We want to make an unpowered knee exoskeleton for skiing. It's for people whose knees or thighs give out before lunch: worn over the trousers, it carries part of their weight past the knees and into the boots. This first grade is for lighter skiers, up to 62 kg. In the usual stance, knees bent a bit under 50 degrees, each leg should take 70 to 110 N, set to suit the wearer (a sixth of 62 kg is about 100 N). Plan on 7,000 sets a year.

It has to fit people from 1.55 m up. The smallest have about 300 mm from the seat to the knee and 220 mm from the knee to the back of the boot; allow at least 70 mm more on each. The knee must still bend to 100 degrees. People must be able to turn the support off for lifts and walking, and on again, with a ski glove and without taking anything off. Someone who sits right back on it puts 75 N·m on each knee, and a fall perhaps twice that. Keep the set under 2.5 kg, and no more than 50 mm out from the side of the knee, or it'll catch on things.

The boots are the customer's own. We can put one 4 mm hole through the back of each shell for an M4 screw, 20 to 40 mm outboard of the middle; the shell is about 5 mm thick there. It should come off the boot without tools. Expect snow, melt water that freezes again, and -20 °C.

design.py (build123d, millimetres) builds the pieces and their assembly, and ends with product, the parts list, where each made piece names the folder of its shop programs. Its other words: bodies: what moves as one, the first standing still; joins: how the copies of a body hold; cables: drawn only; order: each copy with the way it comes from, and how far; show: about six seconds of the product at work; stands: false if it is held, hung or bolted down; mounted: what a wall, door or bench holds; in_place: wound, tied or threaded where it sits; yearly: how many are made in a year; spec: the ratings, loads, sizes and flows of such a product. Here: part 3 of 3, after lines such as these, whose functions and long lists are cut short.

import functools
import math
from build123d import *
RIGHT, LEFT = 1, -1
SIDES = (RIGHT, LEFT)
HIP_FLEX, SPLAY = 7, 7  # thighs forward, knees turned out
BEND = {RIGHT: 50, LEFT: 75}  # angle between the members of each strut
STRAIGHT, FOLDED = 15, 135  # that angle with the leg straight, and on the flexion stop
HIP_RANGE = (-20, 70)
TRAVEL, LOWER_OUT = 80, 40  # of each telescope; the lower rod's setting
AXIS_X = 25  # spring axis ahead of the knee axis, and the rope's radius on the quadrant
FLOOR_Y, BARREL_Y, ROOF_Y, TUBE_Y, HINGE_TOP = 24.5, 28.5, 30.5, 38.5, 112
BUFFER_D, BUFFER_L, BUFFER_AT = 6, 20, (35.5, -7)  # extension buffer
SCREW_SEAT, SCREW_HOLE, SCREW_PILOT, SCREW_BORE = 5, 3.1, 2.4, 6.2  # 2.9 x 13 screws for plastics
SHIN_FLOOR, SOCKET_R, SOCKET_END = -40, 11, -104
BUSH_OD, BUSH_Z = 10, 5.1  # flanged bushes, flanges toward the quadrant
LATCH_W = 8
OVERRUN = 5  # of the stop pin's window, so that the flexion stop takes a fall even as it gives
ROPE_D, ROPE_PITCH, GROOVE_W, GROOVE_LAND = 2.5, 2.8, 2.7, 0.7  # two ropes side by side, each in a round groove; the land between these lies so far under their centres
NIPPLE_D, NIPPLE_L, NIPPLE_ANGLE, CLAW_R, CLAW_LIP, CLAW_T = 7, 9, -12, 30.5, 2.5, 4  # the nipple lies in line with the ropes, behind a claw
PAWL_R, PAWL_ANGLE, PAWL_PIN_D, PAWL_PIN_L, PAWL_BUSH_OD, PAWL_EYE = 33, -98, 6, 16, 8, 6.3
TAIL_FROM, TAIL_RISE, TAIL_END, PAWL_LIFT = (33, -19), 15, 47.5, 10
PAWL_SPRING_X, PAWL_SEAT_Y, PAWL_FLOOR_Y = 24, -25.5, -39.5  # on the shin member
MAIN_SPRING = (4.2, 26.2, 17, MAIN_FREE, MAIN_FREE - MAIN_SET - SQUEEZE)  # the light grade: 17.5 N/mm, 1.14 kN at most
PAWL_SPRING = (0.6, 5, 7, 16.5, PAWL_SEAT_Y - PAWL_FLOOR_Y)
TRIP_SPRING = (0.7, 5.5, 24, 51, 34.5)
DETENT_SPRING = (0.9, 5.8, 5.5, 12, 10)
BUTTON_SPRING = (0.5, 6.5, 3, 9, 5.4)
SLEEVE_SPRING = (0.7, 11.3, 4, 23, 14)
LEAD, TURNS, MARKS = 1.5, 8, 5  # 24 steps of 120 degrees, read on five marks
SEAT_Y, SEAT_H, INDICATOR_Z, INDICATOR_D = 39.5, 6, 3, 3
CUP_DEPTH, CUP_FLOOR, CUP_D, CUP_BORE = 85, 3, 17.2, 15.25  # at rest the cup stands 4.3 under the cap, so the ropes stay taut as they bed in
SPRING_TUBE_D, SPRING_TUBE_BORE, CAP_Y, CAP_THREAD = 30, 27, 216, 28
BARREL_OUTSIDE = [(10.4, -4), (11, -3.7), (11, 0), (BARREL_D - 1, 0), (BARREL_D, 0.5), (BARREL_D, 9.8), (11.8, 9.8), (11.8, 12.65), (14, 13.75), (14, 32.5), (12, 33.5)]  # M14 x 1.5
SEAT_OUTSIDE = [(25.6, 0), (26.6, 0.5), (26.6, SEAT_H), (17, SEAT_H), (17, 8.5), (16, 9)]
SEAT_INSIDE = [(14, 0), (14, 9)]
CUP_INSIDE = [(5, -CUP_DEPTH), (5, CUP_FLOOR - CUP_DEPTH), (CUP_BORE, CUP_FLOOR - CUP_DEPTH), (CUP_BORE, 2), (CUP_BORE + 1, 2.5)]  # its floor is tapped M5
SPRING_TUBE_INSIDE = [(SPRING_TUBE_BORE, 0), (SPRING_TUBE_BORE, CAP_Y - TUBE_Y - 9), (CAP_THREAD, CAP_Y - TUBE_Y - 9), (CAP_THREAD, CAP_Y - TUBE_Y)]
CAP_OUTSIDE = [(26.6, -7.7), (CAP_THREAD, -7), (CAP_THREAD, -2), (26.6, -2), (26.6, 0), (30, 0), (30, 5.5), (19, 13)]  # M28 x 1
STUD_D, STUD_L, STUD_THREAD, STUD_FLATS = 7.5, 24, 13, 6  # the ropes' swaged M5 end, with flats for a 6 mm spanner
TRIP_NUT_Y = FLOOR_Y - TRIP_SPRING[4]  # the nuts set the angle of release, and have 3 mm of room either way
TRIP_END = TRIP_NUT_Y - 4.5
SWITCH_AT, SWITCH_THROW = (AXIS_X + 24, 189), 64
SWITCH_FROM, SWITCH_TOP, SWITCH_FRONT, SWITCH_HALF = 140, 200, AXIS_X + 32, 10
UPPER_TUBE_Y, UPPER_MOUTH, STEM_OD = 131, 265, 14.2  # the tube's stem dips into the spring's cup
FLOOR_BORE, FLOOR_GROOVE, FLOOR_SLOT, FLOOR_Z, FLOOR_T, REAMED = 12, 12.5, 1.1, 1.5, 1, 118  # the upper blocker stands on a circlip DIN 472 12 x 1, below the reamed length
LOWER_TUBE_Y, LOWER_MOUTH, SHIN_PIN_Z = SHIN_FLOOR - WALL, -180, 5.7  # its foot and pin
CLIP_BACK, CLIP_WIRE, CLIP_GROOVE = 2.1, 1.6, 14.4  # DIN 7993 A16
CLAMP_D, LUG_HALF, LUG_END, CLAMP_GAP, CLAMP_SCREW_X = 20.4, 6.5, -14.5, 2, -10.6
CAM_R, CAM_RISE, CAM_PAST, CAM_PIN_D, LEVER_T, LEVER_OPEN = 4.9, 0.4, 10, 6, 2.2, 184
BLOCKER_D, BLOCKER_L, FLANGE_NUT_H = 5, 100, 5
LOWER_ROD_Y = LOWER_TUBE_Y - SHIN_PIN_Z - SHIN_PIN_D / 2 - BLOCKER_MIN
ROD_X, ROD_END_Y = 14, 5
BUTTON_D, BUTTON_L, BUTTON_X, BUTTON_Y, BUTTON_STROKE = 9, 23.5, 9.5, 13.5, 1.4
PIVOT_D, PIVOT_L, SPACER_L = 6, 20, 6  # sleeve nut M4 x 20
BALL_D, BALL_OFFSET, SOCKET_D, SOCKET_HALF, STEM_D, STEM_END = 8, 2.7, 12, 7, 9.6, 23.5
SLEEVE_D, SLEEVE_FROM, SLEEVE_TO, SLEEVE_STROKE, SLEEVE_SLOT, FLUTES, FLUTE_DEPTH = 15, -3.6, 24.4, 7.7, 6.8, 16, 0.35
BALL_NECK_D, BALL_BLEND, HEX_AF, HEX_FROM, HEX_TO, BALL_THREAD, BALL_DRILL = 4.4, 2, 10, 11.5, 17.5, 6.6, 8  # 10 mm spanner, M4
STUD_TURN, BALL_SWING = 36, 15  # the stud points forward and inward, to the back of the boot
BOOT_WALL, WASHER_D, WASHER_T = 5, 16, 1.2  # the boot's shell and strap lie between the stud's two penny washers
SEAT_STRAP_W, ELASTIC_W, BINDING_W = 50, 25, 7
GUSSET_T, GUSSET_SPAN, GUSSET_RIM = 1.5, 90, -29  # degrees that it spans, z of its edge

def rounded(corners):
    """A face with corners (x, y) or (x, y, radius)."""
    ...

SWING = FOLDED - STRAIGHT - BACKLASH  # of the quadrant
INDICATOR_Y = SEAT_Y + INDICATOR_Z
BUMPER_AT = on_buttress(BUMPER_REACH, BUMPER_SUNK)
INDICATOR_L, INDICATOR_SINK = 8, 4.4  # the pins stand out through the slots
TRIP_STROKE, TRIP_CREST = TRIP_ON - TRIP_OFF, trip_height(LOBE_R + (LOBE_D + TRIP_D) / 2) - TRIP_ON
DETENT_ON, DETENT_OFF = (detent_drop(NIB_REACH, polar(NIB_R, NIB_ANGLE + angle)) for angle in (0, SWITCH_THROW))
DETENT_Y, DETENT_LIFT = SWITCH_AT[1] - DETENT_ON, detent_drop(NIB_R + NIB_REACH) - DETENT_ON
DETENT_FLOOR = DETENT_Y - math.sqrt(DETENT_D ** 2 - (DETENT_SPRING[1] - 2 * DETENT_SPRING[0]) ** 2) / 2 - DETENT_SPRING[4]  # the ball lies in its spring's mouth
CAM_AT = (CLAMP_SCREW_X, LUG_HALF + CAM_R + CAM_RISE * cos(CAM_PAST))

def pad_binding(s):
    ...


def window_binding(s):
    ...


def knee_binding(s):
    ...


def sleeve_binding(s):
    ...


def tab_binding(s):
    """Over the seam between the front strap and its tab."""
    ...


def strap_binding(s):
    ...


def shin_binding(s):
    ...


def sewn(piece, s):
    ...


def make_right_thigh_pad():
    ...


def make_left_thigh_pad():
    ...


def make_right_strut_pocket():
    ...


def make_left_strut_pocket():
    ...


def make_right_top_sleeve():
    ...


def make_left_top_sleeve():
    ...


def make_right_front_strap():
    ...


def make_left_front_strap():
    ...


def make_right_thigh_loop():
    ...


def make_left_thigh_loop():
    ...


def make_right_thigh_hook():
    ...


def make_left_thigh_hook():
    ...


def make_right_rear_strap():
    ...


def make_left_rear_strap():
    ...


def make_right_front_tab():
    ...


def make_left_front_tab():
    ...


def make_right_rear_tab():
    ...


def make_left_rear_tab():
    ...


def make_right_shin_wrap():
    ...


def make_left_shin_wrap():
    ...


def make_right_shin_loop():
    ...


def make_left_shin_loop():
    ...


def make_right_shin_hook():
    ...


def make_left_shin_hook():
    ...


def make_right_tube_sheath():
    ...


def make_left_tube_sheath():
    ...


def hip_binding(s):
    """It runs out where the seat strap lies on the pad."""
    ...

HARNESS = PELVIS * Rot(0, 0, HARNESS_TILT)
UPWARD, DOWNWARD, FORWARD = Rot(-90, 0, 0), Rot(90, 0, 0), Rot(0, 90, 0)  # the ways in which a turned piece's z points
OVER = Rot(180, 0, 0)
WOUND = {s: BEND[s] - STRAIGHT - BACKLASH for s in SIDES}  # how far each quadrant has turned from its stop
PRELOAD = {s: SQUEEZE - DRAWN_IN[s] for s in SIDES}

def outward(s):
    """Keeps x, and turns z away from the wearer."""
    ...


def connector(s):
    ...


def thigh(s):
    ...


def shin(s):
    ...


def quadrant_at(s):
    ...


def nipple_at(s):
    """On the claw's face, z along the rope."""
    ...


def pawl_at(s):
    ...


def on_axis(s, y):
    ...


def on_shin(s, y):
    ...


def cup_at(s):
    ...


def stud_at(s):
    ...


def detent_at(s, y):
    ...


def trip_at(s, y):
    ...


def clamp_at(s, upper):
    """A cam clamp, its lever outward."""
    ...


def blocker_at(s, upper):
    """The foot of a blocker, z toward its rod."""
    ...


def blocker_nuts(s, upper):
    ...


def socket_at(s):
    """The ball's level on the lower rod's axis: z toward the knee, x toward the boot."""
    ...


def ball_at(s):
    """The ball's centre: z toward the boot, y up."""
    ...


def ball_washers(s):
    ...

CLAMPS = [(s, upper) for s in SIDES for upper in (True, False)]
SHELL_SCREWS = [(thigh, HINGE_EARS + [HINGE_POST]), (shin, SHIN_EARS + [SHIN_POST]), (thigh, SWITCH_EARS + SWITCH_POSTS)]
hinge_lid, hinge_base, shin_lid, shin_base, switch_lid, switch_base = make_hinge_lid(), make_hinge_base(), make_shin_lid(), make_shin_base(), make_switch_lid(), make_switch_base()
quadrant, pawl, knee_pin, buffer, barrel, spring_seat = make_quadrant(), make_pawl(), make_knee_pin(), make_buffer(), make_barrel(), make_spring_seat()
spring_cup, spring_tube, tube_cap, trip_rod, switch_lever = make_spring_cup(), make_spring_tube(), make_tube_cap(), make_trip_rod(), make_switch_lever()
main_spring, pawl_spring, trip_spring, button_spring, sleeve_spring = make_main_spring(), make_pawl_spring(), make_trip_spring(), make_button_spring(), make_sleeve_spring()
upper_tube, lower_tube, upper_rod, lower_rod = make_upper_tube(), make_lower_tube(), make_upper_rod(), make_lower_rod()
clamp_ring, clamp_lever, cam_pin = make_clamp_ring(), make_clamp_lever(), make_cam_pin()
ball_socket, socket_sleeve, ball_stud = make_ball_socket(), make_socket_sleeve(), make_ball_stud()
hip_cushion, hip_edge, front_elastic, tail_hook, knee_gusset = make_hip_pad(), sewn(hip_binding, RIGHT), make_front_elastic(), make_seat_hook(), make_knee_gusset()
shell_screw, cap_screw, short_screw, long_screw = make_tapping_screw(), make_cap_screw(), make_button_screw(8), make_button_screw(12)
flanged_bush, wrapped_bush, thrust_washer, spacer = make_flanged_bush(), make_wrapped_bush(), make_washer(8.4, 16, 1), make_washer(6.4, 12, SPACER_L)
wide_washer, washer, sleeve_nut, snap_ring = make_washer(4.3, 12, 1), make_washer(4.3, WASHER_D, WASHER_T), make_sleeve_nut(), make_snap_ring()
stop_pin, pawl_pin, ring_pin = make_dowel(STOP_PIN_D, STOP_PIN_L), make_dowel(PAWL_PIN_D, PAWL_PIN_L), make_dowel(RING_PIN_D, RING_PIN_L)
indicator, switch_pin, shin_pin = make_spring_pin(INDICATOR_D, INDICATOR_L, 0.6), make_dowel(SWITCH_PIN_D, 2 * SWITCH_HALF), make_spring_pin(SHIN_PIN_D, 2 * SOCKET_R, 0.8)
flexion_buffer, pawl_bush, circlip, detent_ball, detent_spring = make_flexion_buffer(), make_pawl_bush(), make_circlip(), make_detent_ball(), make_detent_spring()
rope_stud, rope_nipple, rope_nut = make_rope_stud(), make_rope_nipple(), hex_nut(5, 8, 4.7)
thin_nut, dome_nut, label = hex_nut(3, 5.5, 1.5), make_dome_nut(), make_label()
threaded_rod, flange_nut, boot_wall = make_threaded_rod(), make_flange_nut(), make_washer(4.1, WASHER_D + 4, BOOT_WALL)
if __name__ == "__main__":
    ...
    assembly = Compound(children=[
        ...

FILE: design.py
        *[thigh(s) * Pos(*BUFFER_AT) * buffer for s in SIDES],  # Buffer
        *[thigh(s) * Pos(*BUMPER_AT) * flexion_buffer for s in SIDES],  # Flexion buffer
        *[link(s) * Pos(*at[:2], SCREW_SEAT) * shell_screw for s in SIDES for link, places in SHELL_SCREWS for at in places],  # Shell screw
        *[on_axis(s, TUBE_Y) * spring_tube for s in SIDES],  # Spring tube
        *[on_axis(s, BARREL_Y) * Rot(0, 0, 30) * barrel for s in SIDES],  # Barrel
        *[on_axis(s, SEAT_Y + PRELOAD[s]) * spring_seat for s in SIDES],  # Spring seat
        *[thigh(s) * Pos(AXIS_X, INDICATOR_Y + PRELOAD[s], 0) * outward(k) * Pos(0, 0, SEAT_OUTSIDE[1][0] / 2 - INDICATOR_SINK + INDICATOR_L) * indicator for s in SIDES for k in SIDES],  # Indicator pin
        *[on_axis(s, SEAT_Y + PRELOAD[s] + SEAT_H) * main_spring for s in SIDES],  # Main spring
        *[cup_at(s) * spring_cup for s in SIDES],  # Spring cup
        *[stud_at(s) * rope_stud for s in SIDES],  # Rope stud
        *[cup_at(s) * Pos(0, 0, CUP_FLOOR - CUP_DEPTH) * rope_nut for s in SIDES],  # Rope nut
        *[on_axis(s, CAP_Y) * tube_cap for s in SIDES],  # Tube cap
        *[on_axis(s, UPPER_TUBE_Y) * upper_tube for s in SIDES],  # Upper tube
        *[on_axis(s, UPPER_TUBE_Y + FLOOR_Z) * circlip for s in SIDES],  # Floor circlip
        *[thigh(s) * switch_lid for s in SIDES],  # Switch lid
        *[thigh(s) * switch_base for s in SIDES],  # Switch base
        *[thigh(s) * Pos(*SWITCH_AT) * switch_lever for s in SIDES],  # Switch lever
        *[thigh(s) * Pos(*SWITCH_AT, -SWITCH_HALF) * switch_pin for s in SIDES],  # Switch pin
        *[detent_at(s, DETENT_Y) * detent_ball for s in SIDES],  # Detent ball

        *[detent_at(s, DETENT_FLOOR) * detent_spring for s in SIDES],  # Detent spring
        *[trip_at(s, TRIP_END) * trip_rod for s in SIDES],  # Trip rod
        *[trip_at(s, TRIP_NUT_Y) * UPWARD * trip_spring for s in SIDES],  # Trip spring
        *[trip_at(s, TRIP_NUT_Y) * DOWNWARD * thin_nut for s in SIDES],  # Trip lock nut
        *[trip_at(s, TRIP_NUT_Y - 1.5) * DOWNWARD * dome_nut for s in SIDES],  # Trip nut
        *[trip_at(s, TRIP_NUT_Y - 0.4) * DOWNWARD * label for s in SIDES],  # Label
        *[quadrant_at(s) * quadrant for s in SIDES],  # Quadrant
        *[quadrant_at(s) * Pos(0, 0, -LATCH_W / 2) * wrapped_bush for s in SIDES],  # Quadrant bush
        *[nipple_at(s) * rope_nipple for s in SIDES],  # Rope nipple
        *[shin(s) * shin_lid for s in SIDES],  # Shin lid
        *[shin(s) * shin_base for s in SIDES],  # Shin base
        *[shin(s) * outward(k) * Pos(0, 0, BUSH_Z) * OVER * flanged_bush for s in SIDES for k in SIDES],  # Knee bush
        *[pawl_at(s) * pawl for s in SIDES],  # Pawl
        *[pawl_at(s) * Pos(0, 0, -LATCH_W / 2) * pawl_bush for s in SIDES],  # Pawl bush
        *[pawl_at(s) * Pos(0, 0, -PAWL_PIN_L / 2) * pawl_pin for s in SIDES],  # Pawl pin
        *[shin(s) * Pos(PAWL_SPRING_X, PAWL_FLOOR_Y, 0) * UPWARD * pawl_spring for s in SIDES],  # Pawl spring
        *[on_shin(s, LOWER_TUBE_Y) * lower_tube for s in SIDES],  # Lower tube
        *[shin(s) * Pos(0, LOWER_TUBE_Y - SHIN_PIN_Z, SOCKET_R) * Rot(0, 0, 180) * shin_pin for s in SIDES],  # Shin pin
        *[clamp_at(*c) * clamp_ring for c in CLAMPS],  # Clamp ring
        *[clamp_at(*c) * Pos(*CAM_AT) * clamp_lever for c in CLAMPS],  # Clamp lever
        *[clamp_at(*c) * Pos(*CAM_AT) * cam_pin for c in CLAMPS],  # Cam pin
        *[clamp_at(*c) * Pos(CLAMP_SCREW_X, -LUG_HALF, 0) * DOWNWARD * cap_screw for c in CLAMPS],  # Clamp screw
        *[(on_axis(s, UPPER_MOUTH - CLIP_BACK) if upper else on_shin(s, LOWER_MOUTH + CLIP_BACK)) * Rot(0, 0, 180) * snap_ring for s, upper in CLAMPS],  # Clamp clip
        *[blocker_at(*c) * OVER * threaded_rod for c in CLAMPS],  # Blocker
        *[blocker_at(*c) * flange_nut for c in CLAMPS],  # Blocker foot
        *[blocker_nuts(*c) * turned * flange_nut for c in CLAMPS for turned in (OVER, Pos(0, 0, -2 * FLANGE_NUT_H))],  # Blocker nut
        *[on_shin(s, LOWER_ROD_Y - LOWER_OUT) * Rot(0, 0, 90 * s) * lower_rod for s in SIDES],  # Lower rod
        *[socket_at(s) * ball_socket for s in SIDES],  # Ball socket
        *[socket_at(s) * socket_sleeve for s in SIDES],  # Socket sleeve
        *[socket_at(s) * Pos(0, 0, STEM_END - SLEEVE_SPRING[4]) * sleeve_spring for s in SIDES],  # Sleeve spring
        *[ball_at(s) * ball_stud for s in SIDES],  # Ball stud
        *[place * washer for s in SIDES for place in ball_washers(s)],  # Stud washer
        *[ball_at(s) * Pos(0, 0, HEX_TO + WASHER_T) * boot_wall for s in SIDES],  # Boot wall
        *[ball_washers(s)[1] * Pos(0, 0, WASHER_T) * long_screw for s in SIDES],  # Stud screw
        thigh(RIGHT) * make_right_thigh_pad(),  # Right thigh pad-1
        thigh(RIGHT) * make_right_strut_pocket(),  # Right strut pocket-1
        thigh(RIGHT) * make_right_top_sleeve(),  # Right top sleeve-1
        thigh(RIGHT) * make_right_front_strap(),  # Right front strap-1
        thigh(RIGHT) * make_right_thigh_loop(),  # Right thigh loop-1
        thigh(RIGHT) * make_right_thigh_hook(),  # Right thigh hook-1
        thigh(RIGHT) * make_right_rear_strap(),  # Right rear strap-1
        thigh(RIGHT) * make_right_front_tab(),  # Right front tab-1
        thigh(RIGHT) * make_right_rear_tab(),  # Right rear tab-1
        thigh(RIGHT) * sewn(pad_binding, RIGHT),  # Right pad binding-1
        thigh(RIGHT) * sewn(window_binding, RIGHT),  # Right window binding-1
        thigh(RIGHT) * sewn(knee_binding, RIGHT),  # Right knee binding-1
        thigh(RIGHT) * sewn(strap_binding, RIGHT),  # Right strap binding-1
        thigh(RIGHT) * sewn(tab_binding, RIGHT),  # Right tab binding-1
        thigh(RIGHT) * sewn(sleeve_binding, RIGHT),  # Right sleeve binding-1
        shin(RIGHT) * make_right_shin_wrap(),  # Right shin wrap-1
        shin(RIGHT) * make_right_shin_loop(),  # Right shin loop-1
        shin(RIGHT) * make_right_shin_hook(),  # Right shin hook-1
        shin(RIGHT) * sewn(shin_binding, RIGHT),  # Right shin binding-1
        shin(RIGHT) * make_right_tube_sheath(),  # Right tube sheath-1
        thigh(LEFT) * make_left_thigh_pad(),  # Left thigh pad-1
        thigh(LEFT) * make_left_strut_pocket(),  # Left strut pocket-1
        thigh(LEFT) * make_left_top_sleeve(),  # Left top sleeve-1
        thigh(LEFT) * make_left_front_strap(),  # Left front strap-1
        thigh(LEFT) * make_left_thigh_loop(),  # Left thigh loop-1
        thigh(LEFT) * make_left_thigh_hook(),  # Left thigh hook-1
        thigh(LEFT) * make_left_rear_strap(),  # Left rear strap-1
        thigh(LEFT) * make_left_front_tab(),  # Left front tab-1
        thigh(LEFT) * make_left_rear_tab(),  # Left rear tab-1
        thigh(LEFT) * sewn(pad_binding, LEFT),  # Left pad binding-1
        thigh(LEFT) * sewn(window_binding, LEFT),  # Left window binding-1
        thigh(LEFT) * sewn(knee_binding, LEFT),  # Left knee binding-1
        thigh(LEFT) * sewn(strap_binding, LEFT),  # Left strap binding-1
        thigh(LEFT) * sewn(tab_binding, LEFT),  # Left tab binding-1
        thigh(LEFT) * sewn(sleeve_binding, LEFT),  # Left sleeve binding-1
        shin(LEFT) * make_left_shin_wrap(),  # Left shin wrap-1
        shin(LEFT) * make_left_shin_loop(),  # Left shin loop-1
        shin(LEFT) * make_left_shin_hook(),  # Left shin hook-1
        shin(LEFT) * sewn(shin_binding, LEFT),  # Left shin binding-1
        shin(LEFT) * make_left_tube_sheath(),  # Left tube sheath-1
        *[thigh(s) * Rot(0, 0, -BEND[s] / 2) * outward(s) * Rot(0, 0, -GUSSET_SPAN / 2) * knee_gusset for s in SIDES],  # Knee gusset
    ])


# ======== The product
def at(frame, *point):
    return [round(v, 3) for v in (frame * Pos(*point)).position]


def way(frame, *direction):
    return [round(v, 5) for v in (frame * Pos(*direction)).position - frame.position]


def folder(name):
    return name.lower().replace(" ", "_")


def thread(male, d, pitch, z0, z1):
    return {"male": male, "d": d, "pitch": pitch, "from": [0, 0, z0], "to": [0, 0, z1]}


NAME = {RIGHT: "Right", LEFT: "Left"}
NYLON, ALLOY, HARD_ALLOY, STAINLESS = "PA6-GF30", "aluminium 6061-T6", "aluminium 7075-T6", "stainless steel 304"
MADE = [
    ("PA6-GF50", "black plastic", ["Hinge lid", "Hinge base"]),  # they take the flexion stop's load in a fall
    (NYLON, "black plastic", ["Shin lid", "Shin base", "Switch lid", "Switch base", "Clamp lever", "Connector"]),
    (NYLON, "#d8231c plastic", ["Switch lever"]),
    ("TPU", "black rubber", ["Buffer", "Flexion buffer"]),
    ("sintered steel", "zinc flake steel", ["Quadrant", "Pawl"]),
    (ALLOY, "black anodised", ["Spring tube", "Tube cap", "Clamp ring"]),
    (HARD_ALLOY, "black anodised", ["Upper tube", "Lower tube", "Upper rod", "Lower rod"]),  # ski-pole tube
    (HARD_ALLOY, "aluminium", ["Barrel", "Spring cup"]),
    (ALLOY, "aluminium", ["Socket sleeve"]),
    ("brass C360", "brass", ["Spring seat", "Button"]),
    (STAINLESS, "stainless steel", ["Trip rod", "Strap ring", "Strap plate", "Pawl spring", "Trip spring", "Detent spring", "Button spring", "Sleeve spring"]),
    ("stainless steel 420", "stainless steel", ["Knee pin"]),
    ("stainless steel 303", "stainless steel", ["Rod tip", "Cam pin", "Ball stud"]),
    ("bronze C63000", "brass", ["Ball socket"]),  # nickel-aluminium bronze, left bare
    ("spring steel", "blue paint", ["Main spring"]),
    ("foam", "black neoprene", ["Seat pad", "Hip pad", *(f"{NAME[s]} {n}" for s in SIDES for n in ("thigh pad", "strut pocket", "top sleeve", "front strap", "rear strap", "shin wrap", "tube sheath"))]),
    ("fabric", "black fabric", ["Knee gusset", "Seat strap", "Seat hook", "Front elastic", *(f"{NAME[s]} {n}" for s in SIDES for n in ("groin loop", "thigh loop", "thigh hook", "shin loop", "shin hook"))]),
    ("fabric", "dark grey fabric", [f"{NAME[s]} {n}" for s in SIDES for n in ("front tab", "rear tab")]),
]
PIECES = {name: {"folder": folder(name), "material": material, "finish": finish} for material, finish, names in MADE for name in names}
PIECES["Barrel"]["threads"] = [thread(True, 14, LEAD, BARREL_OUTSIDE[-3][1], BARREL_OUTSIDE[-2][1])]
PIECES["Spring seat"]["threads"] = [thread(False, 14, LEAD, 0, SEAT_INSIDE[-1][1])]
PIECES["Spring cup"]["threads"] = [thread(False, 5, 0.8, CUP_INSIDE[0][1], CUP_INSIDE[1][1])]
PIECES["Tube cap"]["threads"] = [thread(True, CAP_THREAD, 1, CAP_OUTSIDE[1][1], CAP_OUTSIDE[2][1])]
PIECES["Spring tube"]["threads"] = [thread(False, CAP_THREAD, 1, SPRING_TUBE_INSIDE[-2][1], SPRING_TUBE_INSIDE[-1][1])]
WIDE_WASHER = {"bought": "large or penny washer ISO7093 M4, 12 x 1, stainless", "material": STAINLESS, "finish": "stainless steel", "grams": 0.77}
RUSTLESS = {"material": STAINLESS, "finish": "stainless steel"}
FLANGE_NUT = {"bought": "flange nut M5, smooth, class 8, zinc plated, DIN 6923", "material": "steel, class 8", "finish": "zinc steel", "grams": 2.1, "threads": [thread(False, BLOCKER_D, 0.8, 0, FLANGE_NUT_H)]}
SPRING_PIN = {"material": "stainless spring steel 301", "finish": "stainless steel", "flexible": True}
BUCKLE_HALF = {"bought": "side-release buckle 25 mm, acetal, black", "material": "pom", "finish": "black plastic"}
BINDINGS = {"Hip binding": hip_binding} | {f"{NAME[s]} {piece.__name__.replace('_', ' ')}": piece for s in SIDES for piece in (pad_binding, window_binding, knee_binding, strap_binding, tab_binding, sleeve_binding, shin_binding)}
for name, piece in BINDINGS.items():  # sewn on from the roll; 5 g a metre
    metres = rounded(piece(RIGHT)[1]).area / BINDING_W / 1000
    PIECES[name] = {"bought": f"fold-over tape 16 mm, black, {metres:.2f} m for the {name.lower()}", "material": "fabric", "finish": "black fabric", "grams": round(5 * metres, 1)}
PIECES |= {
    "Shell screw": {"bought": "TAPPING 2.9x13"},
    "Clamp screw": {"bought": "ISO4762 M3x20", **RUSTLESS},
    **{name: {"bought": "ISO7380 M4x8", **RUSTLESS} for name in ("Hip screw", "Knee screw")},
    "Stud screw": {"bought": "ISO7380 M4x12", **RUSTLESS},
    "Boot wall": {"bought": "the wearer's ski boot: the spot of its shell that the stud clamps", "prop": True, "material": "PA6", "finish": "dark grey plastic", "grams": 1.7},
    "Stud washer": {"bought": "large or penny washer M4, 16 x 1.2, stainless", "material": STAINLESS, "finish": "stainless steel", "grams": 1.77},
    "Stop pin": {"bought": "dowel pin 4 m6 x 22, stainless A2", "grams": 2.2, **RUSTLESS},
    "Pawl pin": {"bought": "dowel pin 6 m6 x 16, stainless A2", "grams": 3.5, **RUSTLESS},
    "Pawl bush": {"bought": "plain bush 6 x 8 x 8, plastic", "material": "filled pa6 with solid lubricant", "finish": "dark grey plastic", "grams": 0.25},
    "Detent ball": {"bought": "BALL 6", "material": "stainless steel 420", "finish": "stainless steel"},
    "Rope nut": {"bought": "ISO4032 M5", **RUSTLESS},
    "Trip lock nut": {"bought": "ISO4035 M3", **RUSTLESS},
    "Trip nut": {"bought": "DIN1587 M3", **RUSTLESS},
    "Blocker": {"bought": "ROD M5x100"},
    "Blocker foot": FLANGE_NUT,
    "Blocker nut": FLANGE_NUT,
    "Hip washer": WIDE_WASHER,
    "Knee washer": WIDE_WASHER,
    "Hip pivot": {"bought": "sleeve nut M4 x 20, flat head 12, hexagon socket 3, stainless A2-70", "material": STAINLESS, "finish": "stainless steel", "grams": 4.2, "threads": [thread(False, 4, 0.7, -PIVOT_L, -2.5)]},
    "Hip spacer": {"bought": "round spacer M6 x 6, bore 6.4, outside 12, nylon", "material": "pa6", "finish": "black plastic", "grams": 0.55},
    "Thrust washer": {"bought": "plastic washer M8, 8.4 x 16 x 1, thin, nylon", "material": "pa66", "finish": "white nylon", "grams": 0.166},
    "Knee bush": {"bought": "flanged plain bush 8 x 10 x 5.5, flange 15, plastic", "material": "filled pa6 with solid lubricant", "finish": "dark grey plastic", "grams": 0.37},
    "Quadrant bush": {"bought": "wrapped composite bush 8 x 10 x 8", "material": "mild steel strip with sintered bronze and PTFE lining", "finish": "tin-plated steel", "grams": 1.7},
    "Ring pin": {"bought": "knurled pin 2.5 x 20 for plastics, stainless", "material": STAINLESS, "finish": "stainless steel", "grams": 0.77},
    "Indicator pin": {"bought": "slotted spring pin ISO 8752 3 x 8, heavy duty", "grams": 0.26, **SPRING_PIN},
    "Switch pin": {"bought": "solid hinge pin 3 h9 x 20 for plastics, knurled 2 mm at one end, stainless", "grams": 1.1, **RUSTLESS},
    "Floor circlip": {"bought": "bore circlip DIN 472 12 x 1, groove 12.5 x 1.1, stainless", "material": "stainless spring steel 301", "finish": "stainless steel", "grams": 0.39, "flexible": True},
    "Shin pin": {"bought": "slotted spring pin ISO 8752 4 x 22, heavy duty", "grams": 1.29, **SPRING_PIN},
    "Clamp clip": {"bought": "round wire snap ring DIN 7993 A16, on a shaft 16, wire 1.6", "material": "spring steel", "finish": "zinc steel", "grams": 0.73, "flexible": True},
    "Rope stud": {"bought": "swage stud M5 with spanner flats, for two 2.5 mm wire ropes", "material": "stainless steel 316", "finish": "stainless steel", "grams": 9, "threads": [thread(True, 5, 0.8, 0, STUD_THREAD)]},
    "Rope nipple": {"bought": "swaged end stop 7 x 9 for two 2.5 mm wire ropes", "material": "stainless steel 316", "finish": "stainless steel", "grams": 2.5},
    "Label": {"bought": "self-adhesive foil label 3 x 20", "material": "PET", "finish": "gold", "grams": 0.01, "flexible": True},
    "Buckle socket": {**BUCKLE_HALF, "grams": 3.2},
    "Buckle plug": {**BUCKLE_HALF, "grams": 2.8},
}


def leg(s):
    """Bodies, joins, joints and order of assembly of one leg."""
    n, side = SIDES.index(s) + 1, NAME[s].lower()

    def one(*names):
        return [f"{name}-{n}" for name in names]

    def some(name, count, *which):
        return [f"{name}-{(n - 1) * count + k}" for k in which or range(1, count + 1)]

    def worn(*names):
        return [f"{NAME[s]} {name}-1" for name in names]

    def my(name):
        return f"{side} {name}"

    def clamp(k):
        return [c for name in ("Clamp ring", "Cam pin", "Clamp screw", "Clamp clip") for c in some(name, 2, k)]

    def blocker(k):
        return some("Blocker", 2, k) + some("Blocker foot", 2, k)

    def joint(name, kind, on, moves, frame, axis, span, **more):
        return {"name": my(name), "type": kind, "on": on if on == "harness" else my(on), "moves": my(moves), "at": at(frame), "axis": way(frame, *axis), **({"range": span} if span else {}), **more}

    def stop(name, value, *pair):
        return {"joint": my(name), "at": value, "between": one(*pair)}

    def put(copies, frame=None, direction=None, travel=40, **more):
        return {"put": copies, **({"from": way(frame, *direction), "travel": travel} if frame else {}), **more}

    def group(name, *steps):
        return {"group": my(name), "steps": list(steps)}

    def built(name):
        return ["@" + my(name)]

    def spring(name, fixed, moving, frame, length):
        return {"copy": f"{name}-{n}", "from": [my(fixed), at(frame)], "to": [my(moving), at(frame, 0, 0, length)]}

    T, S, C, B = thigh(s), shin(s), connector(s), ball_at(s)
    X, Y, Z, BACK, DOWN, UNDER, OUT, IN = (1, 0, 0), (0, 1, 0), (0, 0, 1), (-1, 0, 0), (0, -1, 0), (0, 0, -1), (0, 0, s), (0, 0, -s)
    screws = iter(some("Shell screw", sum(len(places) for _, places in SHELL_SCREWS)))
    hinge_screws, shin_screws, switch_screws = ([next(screws) for _ in places] for _, places in SHELL_SCREWS)
    thigh_cloth = ("front strap", "front tab", "thigh loop", "thigh hook", "rear strap", "rear tab", "pad binding", "window binding", "knee binding", "strap binding", "tab binding", "sleeve binding")
    shin_cloth = ("shin wrap", "shin loop", "shin hook", "shin binding")
    bodies = {
        "connector": one("Connector", "Ring pin", "Strap ring", "Button spring"),
        "button": one("Button"),
        "upper rod": one("Upper rod", "Rod tip"),
        "thigh": one("Hinge lid", "Hinge base", "Knee pin", "Knee washer", "Knee screw", "Stop pin", "Buffer", "Flexion buffer", "Spring tube", "Tube cap", "Upper tube", "Floor circlip",
                     "Switch lid", "Switch base", "Switch pin", "Main spring", "Trip spring", "Detent spring")
        + some("Thrust washer", 2) + hinge_screws + switch_screws + clamp(1)
        + worn("thigh pad", "strut pocket", "top sleeve", *thigh_cloth) + one("Knee gusset"),
        "upper lever": some("Clamp lever", 2, 1),
        "upper blocker": blocker(1) + some("Blocker nut", 4, 1, 2),
        "switch": one("Switch lever"),
        "detent": one("Detent ball"),
        "trip": one("Trip rod", "Trip lock nut", "Trip nut", "Label"),
        "barrel": one("Barrel"),
        "seat": one("Spring seat") + some("Indicator pin", 2),
        "cup": one("Spring cup", "Rope stud", "Rope nut"),
        "quadrant": one("Quadrant", "Quadrant bush", "Rope nipple"),
        "shin": one("Shin lid", "Shin base", "Pawl pin", "Pawl spring", "Lower tube", "Shin pin") + some("Knee bush", 2) + shin_screws + clamp(2) + worn("tube sheath", *shin_cloth),
        "pawl": one("Pawl", "Pawl bush"),
        "lower lever": some("Clamp lever", 2, 2),
        "lower rod": one("Lower rod", "Ball socket", "Sleeve spring") + some("Blocker nut", 4, 3, 4),
        "blocker": blocker(2),
        "sleeve": one("Socket sleeve"),
        "boot": one("Ball stud", "Stud screw", "Boot wall") + some("Stud washer", 2),
    }
    pressed = [("Ring pin", "Connector"), ("Rod tip", "Upper rod"), ("Upper tube", "Tube cap"), ("Quadrant bush", "Quadrant"), ("Pawl bush", "Pawl"),
               ("Switch pin", "Switch base"), ("Shin pin", "Lower tube"), ("Ball socket", "Lower rod")]
    # Thigh strap, shin flap and seat strap close where a hook tape lies on a loop tape, at any girth: there they have no join.
    seams = [("strut pocket", "thigh pad"), ("top sleeve", "thigh pad"), ("front tab", "strut pocket"), ("front strap", "front tab"), ("thigh loop", "front strap"), ("thigh hook", "rear strap"),
             ("rear strap", "strut pocket"), ("rear tab", "rear strap"), ("shin loop", "shin wrap"), ("shin hook", "shin wrap"), ("tube sheath", "shin wrap"),
             ("pad binding", "thigh pad"), ("window binding", "strut pocket"), ("knee binding", "strut pocket"), ("strap binding", "rear strap"),
             ("tab binding", "front strap"), ("sleeve binding", "top sleeve"), ("shin binding", "shin wrap")]
    joins = [[*one(*pair), "press"] for pair in pressed] + [[*worn(*pair), "sew"] for pair in seams] + [
        *([pin, *one("Spring seat"), "press"] for pin in some("Indicator pin", 2)),
        *([bush, shell, "press"] for bush, shell in zip(some("Knee bush", 2), one("Shin lid", "Shin base"))),  # sold oversize, for a reamed seat
        *([ring, tube, "clamp"] for ring, tube in zip(some("Clamp ring", 2), one("Upper tube", "Lower tube"))),
        *([clip, tube, "snap"] for clip, tube in zip(some("Clamp clip", 2), one("Upper tube", "Lower tube"))),
        [*one("Floor circlip", "Upper tube"), "snap"],
        [*one("Strap ring", "Ring pin"), "linked"],
        [*one("Label", "Trip nut"), "glue"],
        *([*one(*pair), "glue"] for pair in [("Knee screw", "Knee pin"), ("Hip screw", "Hip pivot"), ("Stud screw", "Ball stud"), ("Tube cap", "Spring tube"), ("Rope nut", "Rope stud")]),  # medium thread locker
        *([foot, rod, "glue"] for foot, rod in zip(some("Blocker foot", 2), some("Blocker", 2))),  # likewise
        [*some("Blocker nut", 4, 3), *one("Lower rod"), "rests"],  # the blocker lies loose in the rod, and its nut on the rod's end
        ["Seat strap-1", *one("Strap plate"), "tie"],  # wound round the plate's bar, and back onto its own loop face, where the hook tape holds it
        [*one("Seat hook"), "Seat strap-1", "sew"],
        [*one("Hip binding", "Hip pad"), "sew"],
        *([*one("Knee gusset"), panel, "sew"] for panel in worn("strut pocket", "shin wrap")),
        *([screw, ring, "clamp"] for screw, ring in zip(some("Clamp screw", 2), some("Clamp ring", 2))),  # the cam's pin pulls the screw's head onto the lug
        [*one("Hip pad"), "Seat strap-1", "sew"],
        [*worn("groin loop"), *one("Hip pad"), "sew"],
        [*worn("groin loop"), "Seat pad-1", "sew"],
        [*one("Front elastic"), "Buckle socket-1" if s == RIGHT else "Buckle plug-1", "sew"],  # at the plug it is threaded, so that it can be shortened
    ]
    knee = [STRAIGHT - BEND[s], FOLDED - BEND[s]]
    swing = [-WOUND[s] - 0.4, SWING + OVERRUN - WOUND[s]]  # with the play on its pins
    unscrewed = 360 * LOWER_OUT / 0.8
    setting = [-PRELOAD[s], LEAD * TURNS - PRELOAD[s]]
    joints = [
        joint("hip", "hinge", "harness", "connector", C, Z, [angle - HIP_FLEX for angle in HIP_RANGE], holds_by="load"),
        joint("button", "slide", "connector", "button", C * Pos(ROD_X, BUTTON_Y, 0), BACK, [0, BUTTON_STROKE]),
        joint("plug", "slide", "connector", "upper rod", C * Pos(ROD_X, 0, 0), DOWN, [0, 32], comes_out=True, after={my("button"): BUTTON_STROKE}, holds_by=one("Button", "Rod tip")),
        joint("upper telescope", "slide", "upper rod", "thigh", T * Pos(AXIS_X, UPPER_MOUTH, 0), DOWN, [0, TRAVEL], comes_out=True, after={my("upper lever"): LEVER_OPEN}, holds_by=one("Upper tube", "Upper rod")),
        joint("upper lever", "hinge", "thigh", "upper lever", clamp_at(s, True) * Pos(*CAM_AT), Z, [0, LEVER_OPEN], holds_by=some("Clamp lever", 2, 1) + some("Clamp ring", 2, 1)),
        joint("upper blocker", "hinge", "thigh", "upper blocker", blocker_nuts(s, True), Z, None),
        joint("switch", "hinge", "thigh", "switch", T * Pos(*SWITCH_AT), Z, [0, SWITCH_THROW], holds_by=one("Switch lever", "Detent ball")),
        joint("detent", "slide", "thigh", "detent", detent_at(s, DETENT_Y), UNDER, [DETENT_OFF - DETENT_ON - 0.1, DETENT_LIFT + 0.1]),
        joint("trip", "slide", "thigh", "trip", trip_at(s, FLOOR_Y), DOWN, [-TRIP_CREST - 0.1, TRIP_STROKE]),
        joint("barrel", "hinge", "thigh", "barrel", on_axis(s, BARREL_Y), UNDER, [360 * lift / LEAD for lift in setting], holds_by=one("Barrel", "Spring seat")),
        joint("seat", "slide", "thigh", "seat", on_axis(s, SEAT_Y), Z, setting),
        joint("quadrant", "hinge", "thigh", "quadrant", T, UNDER, swing),
        joint("cup", "slide", "thigh", "cup", cup_at(s), UNDER, [AXIS_X * math.radians(angle) for angle in swing]),
        joint("knee", "hinge", "thigh", "shin", T, UNDER, knee, holds_by="load"),
        joint("pawl", "hinge", "shin", "pawl", pawl_at(s), UNDER, [0, PAWL_LIFT]),
        joint("lower lever", "hinge", "shin", "lower lever", clamp_at(s, False) * Pos(*CAM_AT), Z, [0, LEVER_OPEN], holds_by=some("Clamp lever", 2, 2) + some("Clamp ring", 2, 2)),
        joint("lower telescope", "slide", "shin", "lower rod", on_shin(s, LOWER_MOUTH), Z, [-LOWER_OUT, TRAVEL - LOWER_OUT], comes_out=True,
              after={my("lower lever"): LEVER_OPEN, my("blocker"): unscrewed}, holds_by=one("Lower tube", "Lower rod")),
        joint("blocker", "screw", "lower rod", "blocker", blocker_nuts(s, False), Z, [0, unscrewed], pitch=0.8),
        joint("sleeve", "slide", "lower rod", "sleeve", socket_at(s), Z, [0, SLEEVE_STROKE]),
        joint("ankle", "ball", "lower rod", "boot", B, Z, [-BALL_SWING, BALL_SWING], holds_by="load"),
    ]
    stops = [stop("knee", knee[0], "Shin lid", "Buffer"), stop("knee", knee[1], "Shin lid", "Hinge lid"), stop("button", 0, "Button", "Rod tip"), stop("button", BUTTON_STROKE, "Button", "Connector"),
             stop("switch", 0, "Switch lever", "Switch lid"), stop("switch", SWITCH_THROW, "Switch lever", "Switch lid"), stop("sleeve", 0, "Socket sleeve", "Ball socket"), stop("sleeve", SLEEVE_STROKE, "Socket sleeve", "Lower rod")]
    couples = [{"follows": my("seat"), "drive": my("barrel"), "ratio": LEAD / 360, "between": one("Spring seat", "Barrel")},
               {"follows": my("cup"), "drive": my("quadrant"), "ratio": math.radians(AXIS_X), "cable": True}]
    # Switched on, the spring turns the quadrant until its one tooth meets the pawl, or its window the stop pin.
    # Once tripped, the hook rides over the tooth and the quadrant stays on its stop pin
    followers = [{"joint": my("trip"), "between": one("Trip rod", "Switch lever"), "toward": 1},
                 {"joint": my("detent"), "between": one("Detent ball", "Switch lever"), "toward": -1},
                 {"joint": my("pawl"), "between": one("Pawl", "Trip nut"), "toward": -1},
                 {"joint": my("quadrant"), "between": one("Quadrant", "Pawl", "Stop pin"), "toward": -1, "runs_on": 360}]
    springs = [spring("Main spring", "seat", "cup", on_axis(s, SEAT_Y + PRELOAD[s] + SEAT_H), MAIN_SPRING[4]),
               spring("Trip spring", "trip", "thigh", trip_at(s, TRIP_NUT_Y) * UPWARD, TRIP_SPRING[4]),
               spring("Detent spring", "thigh", "detent", detent_at(s, DETENT_FLOOR), DETENT_SPRING[4]),
               spring("Pawl spring", "shin", "pawl", S * Pos(PAWL_SPRING_X, PAWL_FLOOR_Y, 0) * UPWARD, PAWL_SPRING[4]),
               spring("Button spring", "connector", "button", C * Pos(BUTTON_X - BUTTON_SPRING[4], BUTTON_Y, 0) * FORWARD, BUTTON_SPRING[4]),
               spring("Sleeve spring", "sleeve", "lower rod", socket_at(s) * Pos(0, 0, STEM_END - SLEEVE_SPRING[4]), SLEEVE_SPRING[4])]
    N = nipple_at(s)
    cables = [{"d": ROPE_D, "finish": "stainless steel", "through": [[my("cup"), at(stud_at(s), 0, -z, -STUD_L), way(T, *DOWN)], [my("thigh"), at(T, AXIS_X, 2, z), way(T, *DOWN)],
                                                                   [my("quadrant"), at(quadrant_at(s), AXIS_X, -1, z), way(quadrant_at(s), *DOWN)], [my("quadrant"), at(N, 0, -z, 0), way(N, *UNDER)]]}
              for z in (-ROPE_PITCH / 2, ROPE_PITCH / 2)]

    def telescope(k, frame, along):
        """The cam clamp goes over its tube, the clip after it, and the blocker inside."""
        lever, foot = clamp_at(s, k == 1), blocker_at(s, k == 1)
        return [group(f"lever {k}", put(some("Clamp lever", 2, k)), put(some("Cam pin", 2, k), lever, Z)),
                group(f"clamp {k}", put(some("Clamp ring", 2, k)), put(built(f"lever {k}"), lever, Y), put(some("Clamp screw", 2, k), lever, DOWN)),
                put(built(f"clamp {k}"), frame, along), put(some("Clamp clip", 2, k), frame, along, 10),
                group(f"blocker {k}", put(some("Blocker", 2, k)), put(some("Blocker foot", 2, k), foot, UNDER), put(some("Blocker nut", 4, 2 * k), foot, Z, 110), put(some("Blocker nut", 4, 2 * k - 1), foot, Z, 110)),
                put(built(f"blocker {k}"), frame, along, 150)]

    # Stud, ropes and nipple come swaged together. The stud is screwed into the cup on the bench, and locked where a gauge gives the length from cup to nipple.
    # The nipple drops through spring and barrel, and is hooked behind the quadrant's claw.
    # The knee is stacked on its own pin, and the trip spring goes in from below once the shells are shut.
    order = [
        group("quadrant", put(one("Quadrant")), put(one("Quadrant bush"), T, Z), put(one("Rope nipple"), path=[way(N, 0, 0, -CLAW_LIP - 0.5), way(N, 15, 0, 0)])),
        group("pawl", put(one("Pawl")), put(one("Pawl bush"), T, Z)),
        group("switch base", put(one("Switch base")), put(one("Switch pin"), T, Z)),
        group("shin lid", put(one("Shin lid")), put(some("Knee bush", 2, 1), T, UNDER)),
        group("shin base", put(one("Shin base")), put(some("Knee bush", 2, 2), T, Z), put(one("Pawl pin"), T, Z)),
        group("adjuster", put(one("Spring seat")), put(some("Indicator pin", 2, 1), T, Z), put(some("Indicator pin", 2, 2), T, UNDER), put(one("Barrel"), T, DOWN)),
        group("top", put(one("Tube cap")), put(one("Upper tube"), T, Y, 120), put(one("Floor circlip"), T, DOWN, 10)),
        group("cup", put(one("Spring cup")), put(one("Rope stud"), T, DOWN), put(one("Rope nut"), T, Y, 100)),
        group("cartridge", put(one("Spring tube")), put(built("adjuster"), T, DOWN), put(one("Main spring"), T, Y, 170), put(built("cup"), T, Y, 170)),
        group("rod", put(one("Upper rod")), put(one("Rod tip"), T, Y)),
        group("socket", put(one("Ball socket")), put(one("Socket sleeve"), S, Y, 50), put(one("Sleeve spring"), S, Y), put(one("Lower rod"), S, Y)),
        group("strut", put(one("Knee pin")), put(one("Hinge base"), T, Z), put(one("Stop pin", "Buffer", "Flexion buffer") + some("Thrust washer", 2, 2), T, Z), put(built("shin base"), T, Z),
              put(built("quadrant"), T, Z), put(built("cartridge"), T, Z), put(built("pawl"), T, Z), put(one("Pawl spring"), T, Z), put(one("Lower tube"), T, Z),
              put(built("shin lid"), T, Z), put(shin_screws, T, Z), put(one("Shin pin"), T, Z), put(some("Thrust washer", 2, 1), T, Z),
              put(one("Hinge lid"), T, Z), put(hinge_screws, T, Z), put(one("Knee washer"), T, Z), put(one("Knee screw"), T, Z),
              put(one("Trip rod"), T, Y, 230), put(one("Trip spring"), T, DOWN, 45), put(one("Trip lock nut"), T, DOWN, 12), put(one("Trip nut"), T, DOWN, 12), put(one("Label"), in_place="wound"),
              put(built("top"), T, Y, 120),
              put(built("switch base"), T, UNDER), put(one("Detent spring"), T, Z), put(one("Detent ball"), T, Z), put(one("Switch lever"), T, Z), put(one("Switch lid"), T, Z), put(switch_screws, T, Z),
              *telescope(1, T, Y), put(built("rod"), T, Y, 150), *telescope(2, S, DOWN), put(built("socket"), S, DOWN, 120),
              put(worn("thigh pad"), T, IN), put(one("Knee gusset"), T, OUT, 60), put(worn("strut pocket"), T, OUT, 60), put(worn("top sleeve"), T, OUT), put(worn("tube sheath"), T, IN),
              *(put(worn(name), in_place="wound") for name in shin_cloth + thigh_cloth)),
        group("connector", put(one("Connector")), put(one("Button spring"), C, X), put(one("Button"), C, X), put(one("Strap ring"), C, X), put(one("Ring pin"), C, DOWN)),
        group("hip", put(one("Hip pivot")), put(one("Strap plate"), C, OUT), put(one("Hip spacer"), C, OUT), put(built("connector"), C, OUT), put(one("Hip washer"), C, OUT), put(one("Hip screw"), C, OUT)),
        group("boot", put(one("Stud screw")), put(some("Stud washer", 2, 2), B, UNDER), put(one("Boot wall"), B, UNDER), put(some("Stud washer", 2, 1), B, UNDER), put(one("Ball stud"), B, UNDER)),
    ]
    fitting = [put(built("strut"), C, DOWN, 60, aside={f"Button-{n}": way(C, -BUTTON_STROKE, 0, 0)}), put(built("boot"), B, Z, aside={f"Socket sleeve-{n}": way(S, 0, SLEEVE_STROKE, 0)})]
    return {"bodies": {my(name): copies for name, copies in bodies.items()}, "joins": joins, "joints": joints, "stops": stops, "couples": couples, "followers": followers, "springs": springs,
            "bends": [one("Flexion buffer", shell) for shell in ("Shin lid", "Shin base")], "cables": cables, "order": order, "fitting": fitting,
            "slings": [[f"Front elastic-{n}", "harness", my("connector")], [f"Knee gusset-{n}", my("thigh"), my("shin")]]}


LEGS = [leg(s) for s in SIDES]


def both(key):
    return [entry for one_leg in LEGS for entry in one_leg[key]]


def step(seconds, values):
    """Both legs alike."""
    return {"move": {f"{NAME[s].lower()} {joint}": value - {"hip": HIP_FLEX, "knee": BEND[s]}.get(joint, 0) for s in SIDES for joint, value in values.items()}, "seconds": seconds}


def stance(seconds, hip_angle, strut_angle, ankle_angle):
    return step(seconds, {"hip": hip_angle, "knee": strut_angle, "ankle.tilt": ankle_angle})


SHOW = [stance(0.7, 0, STRAIGHT, -8), stance(1.1, 50, 110, 12), stance(0.7, 15, 50, 0), stance(0.7, 45, 100, 10), stance(0.9, 0, STRAIGHT, -8), step(0.5, {"switch": SWITCH_THROW}),
        step(0.4, {"upper lever": LEVER_OPEN, "lower lever": LEVER_OPEN}), step(0.7, {"upper telescope": 50, "lower telescope": 30}), step(0.4, {"upper lever": 0, "lower lever": 0})]

product = {
    "name": "Passive ski knee exoskeleton",
    "yearly": 7000,
    "pieces": PIECES,
    "bodies": {"harness": ["Seat strap-1"], **LEGS[0]["bodies"], **LEGS[1]["bodies"]},
    "joins": [["Seat pad-1", "Seat strap-1", "sew"], *both("joins")],
    **{key: both(key) for key in ("joints", "stops", "couples", "followers", "springs", "bends", "slings")},
    # No supply, drive or sensor: each leg's only cables are two extra-flexible 7 x 49 stainless ropes (0.09 mm wires, 3.3 kN each) from the spring's cup to the quadrant.
    # Either carries the spring alone, and the length that winds can be seen from the front with the knee bent.
    "cables": both("cables"),
    "order": [*both("order"), {"put": ["@right hip", "@left hip"]}, *({"put": [name], "in_place": "threaded"} for name in ("Seat strap-1", "Seat hook-1", "Seat hook-2")),
              {"put": ["Seat pad-1"], "from": way(HARNESS, 1, 0, 0), "travel": 40},
              *({"put": [f"Hip pad-{n}"], "from": way(HARNESS, 0, 0, -s), "travel": 40} for n, s in enumerate(SIDES, 1)),
              {"put": ["Hip binding-1", "Hip binding-2", "Right groin loop-1", "Left groin loop-1"], "in_place": "wound"}, {"put": ["Buckle socket-1", "Buckle plug-1"], "from": way(HARNESS, 1, 0, 0), "travel": 40},
              {"put": ["Front elastic-1", "Front elastic-2"], "in_place": "threaded"}, *both("fitting")],
    "show": SHOW,
    "stands": False,
    "mounted": ["Seat strap-1"],  # nothing is bolted down: the wearer carries the harness, and the boots the studs
    # Over bumps the knee bends further, and the spring gives 20 N m at 90 degrees and 29 on the flexion stop. A wearer who sits back on that stop puts 75 N m on each knee, and twice that in a fall.
    "spec": {"grams": 2100, "mates": [["Ball stud-1", "M4"], ["Ball stud-2", "M4"]], "loads": [{"joint": f"{NAME[s].lower()} knee", "newton_metres": 75} for s in SIDES]},
}
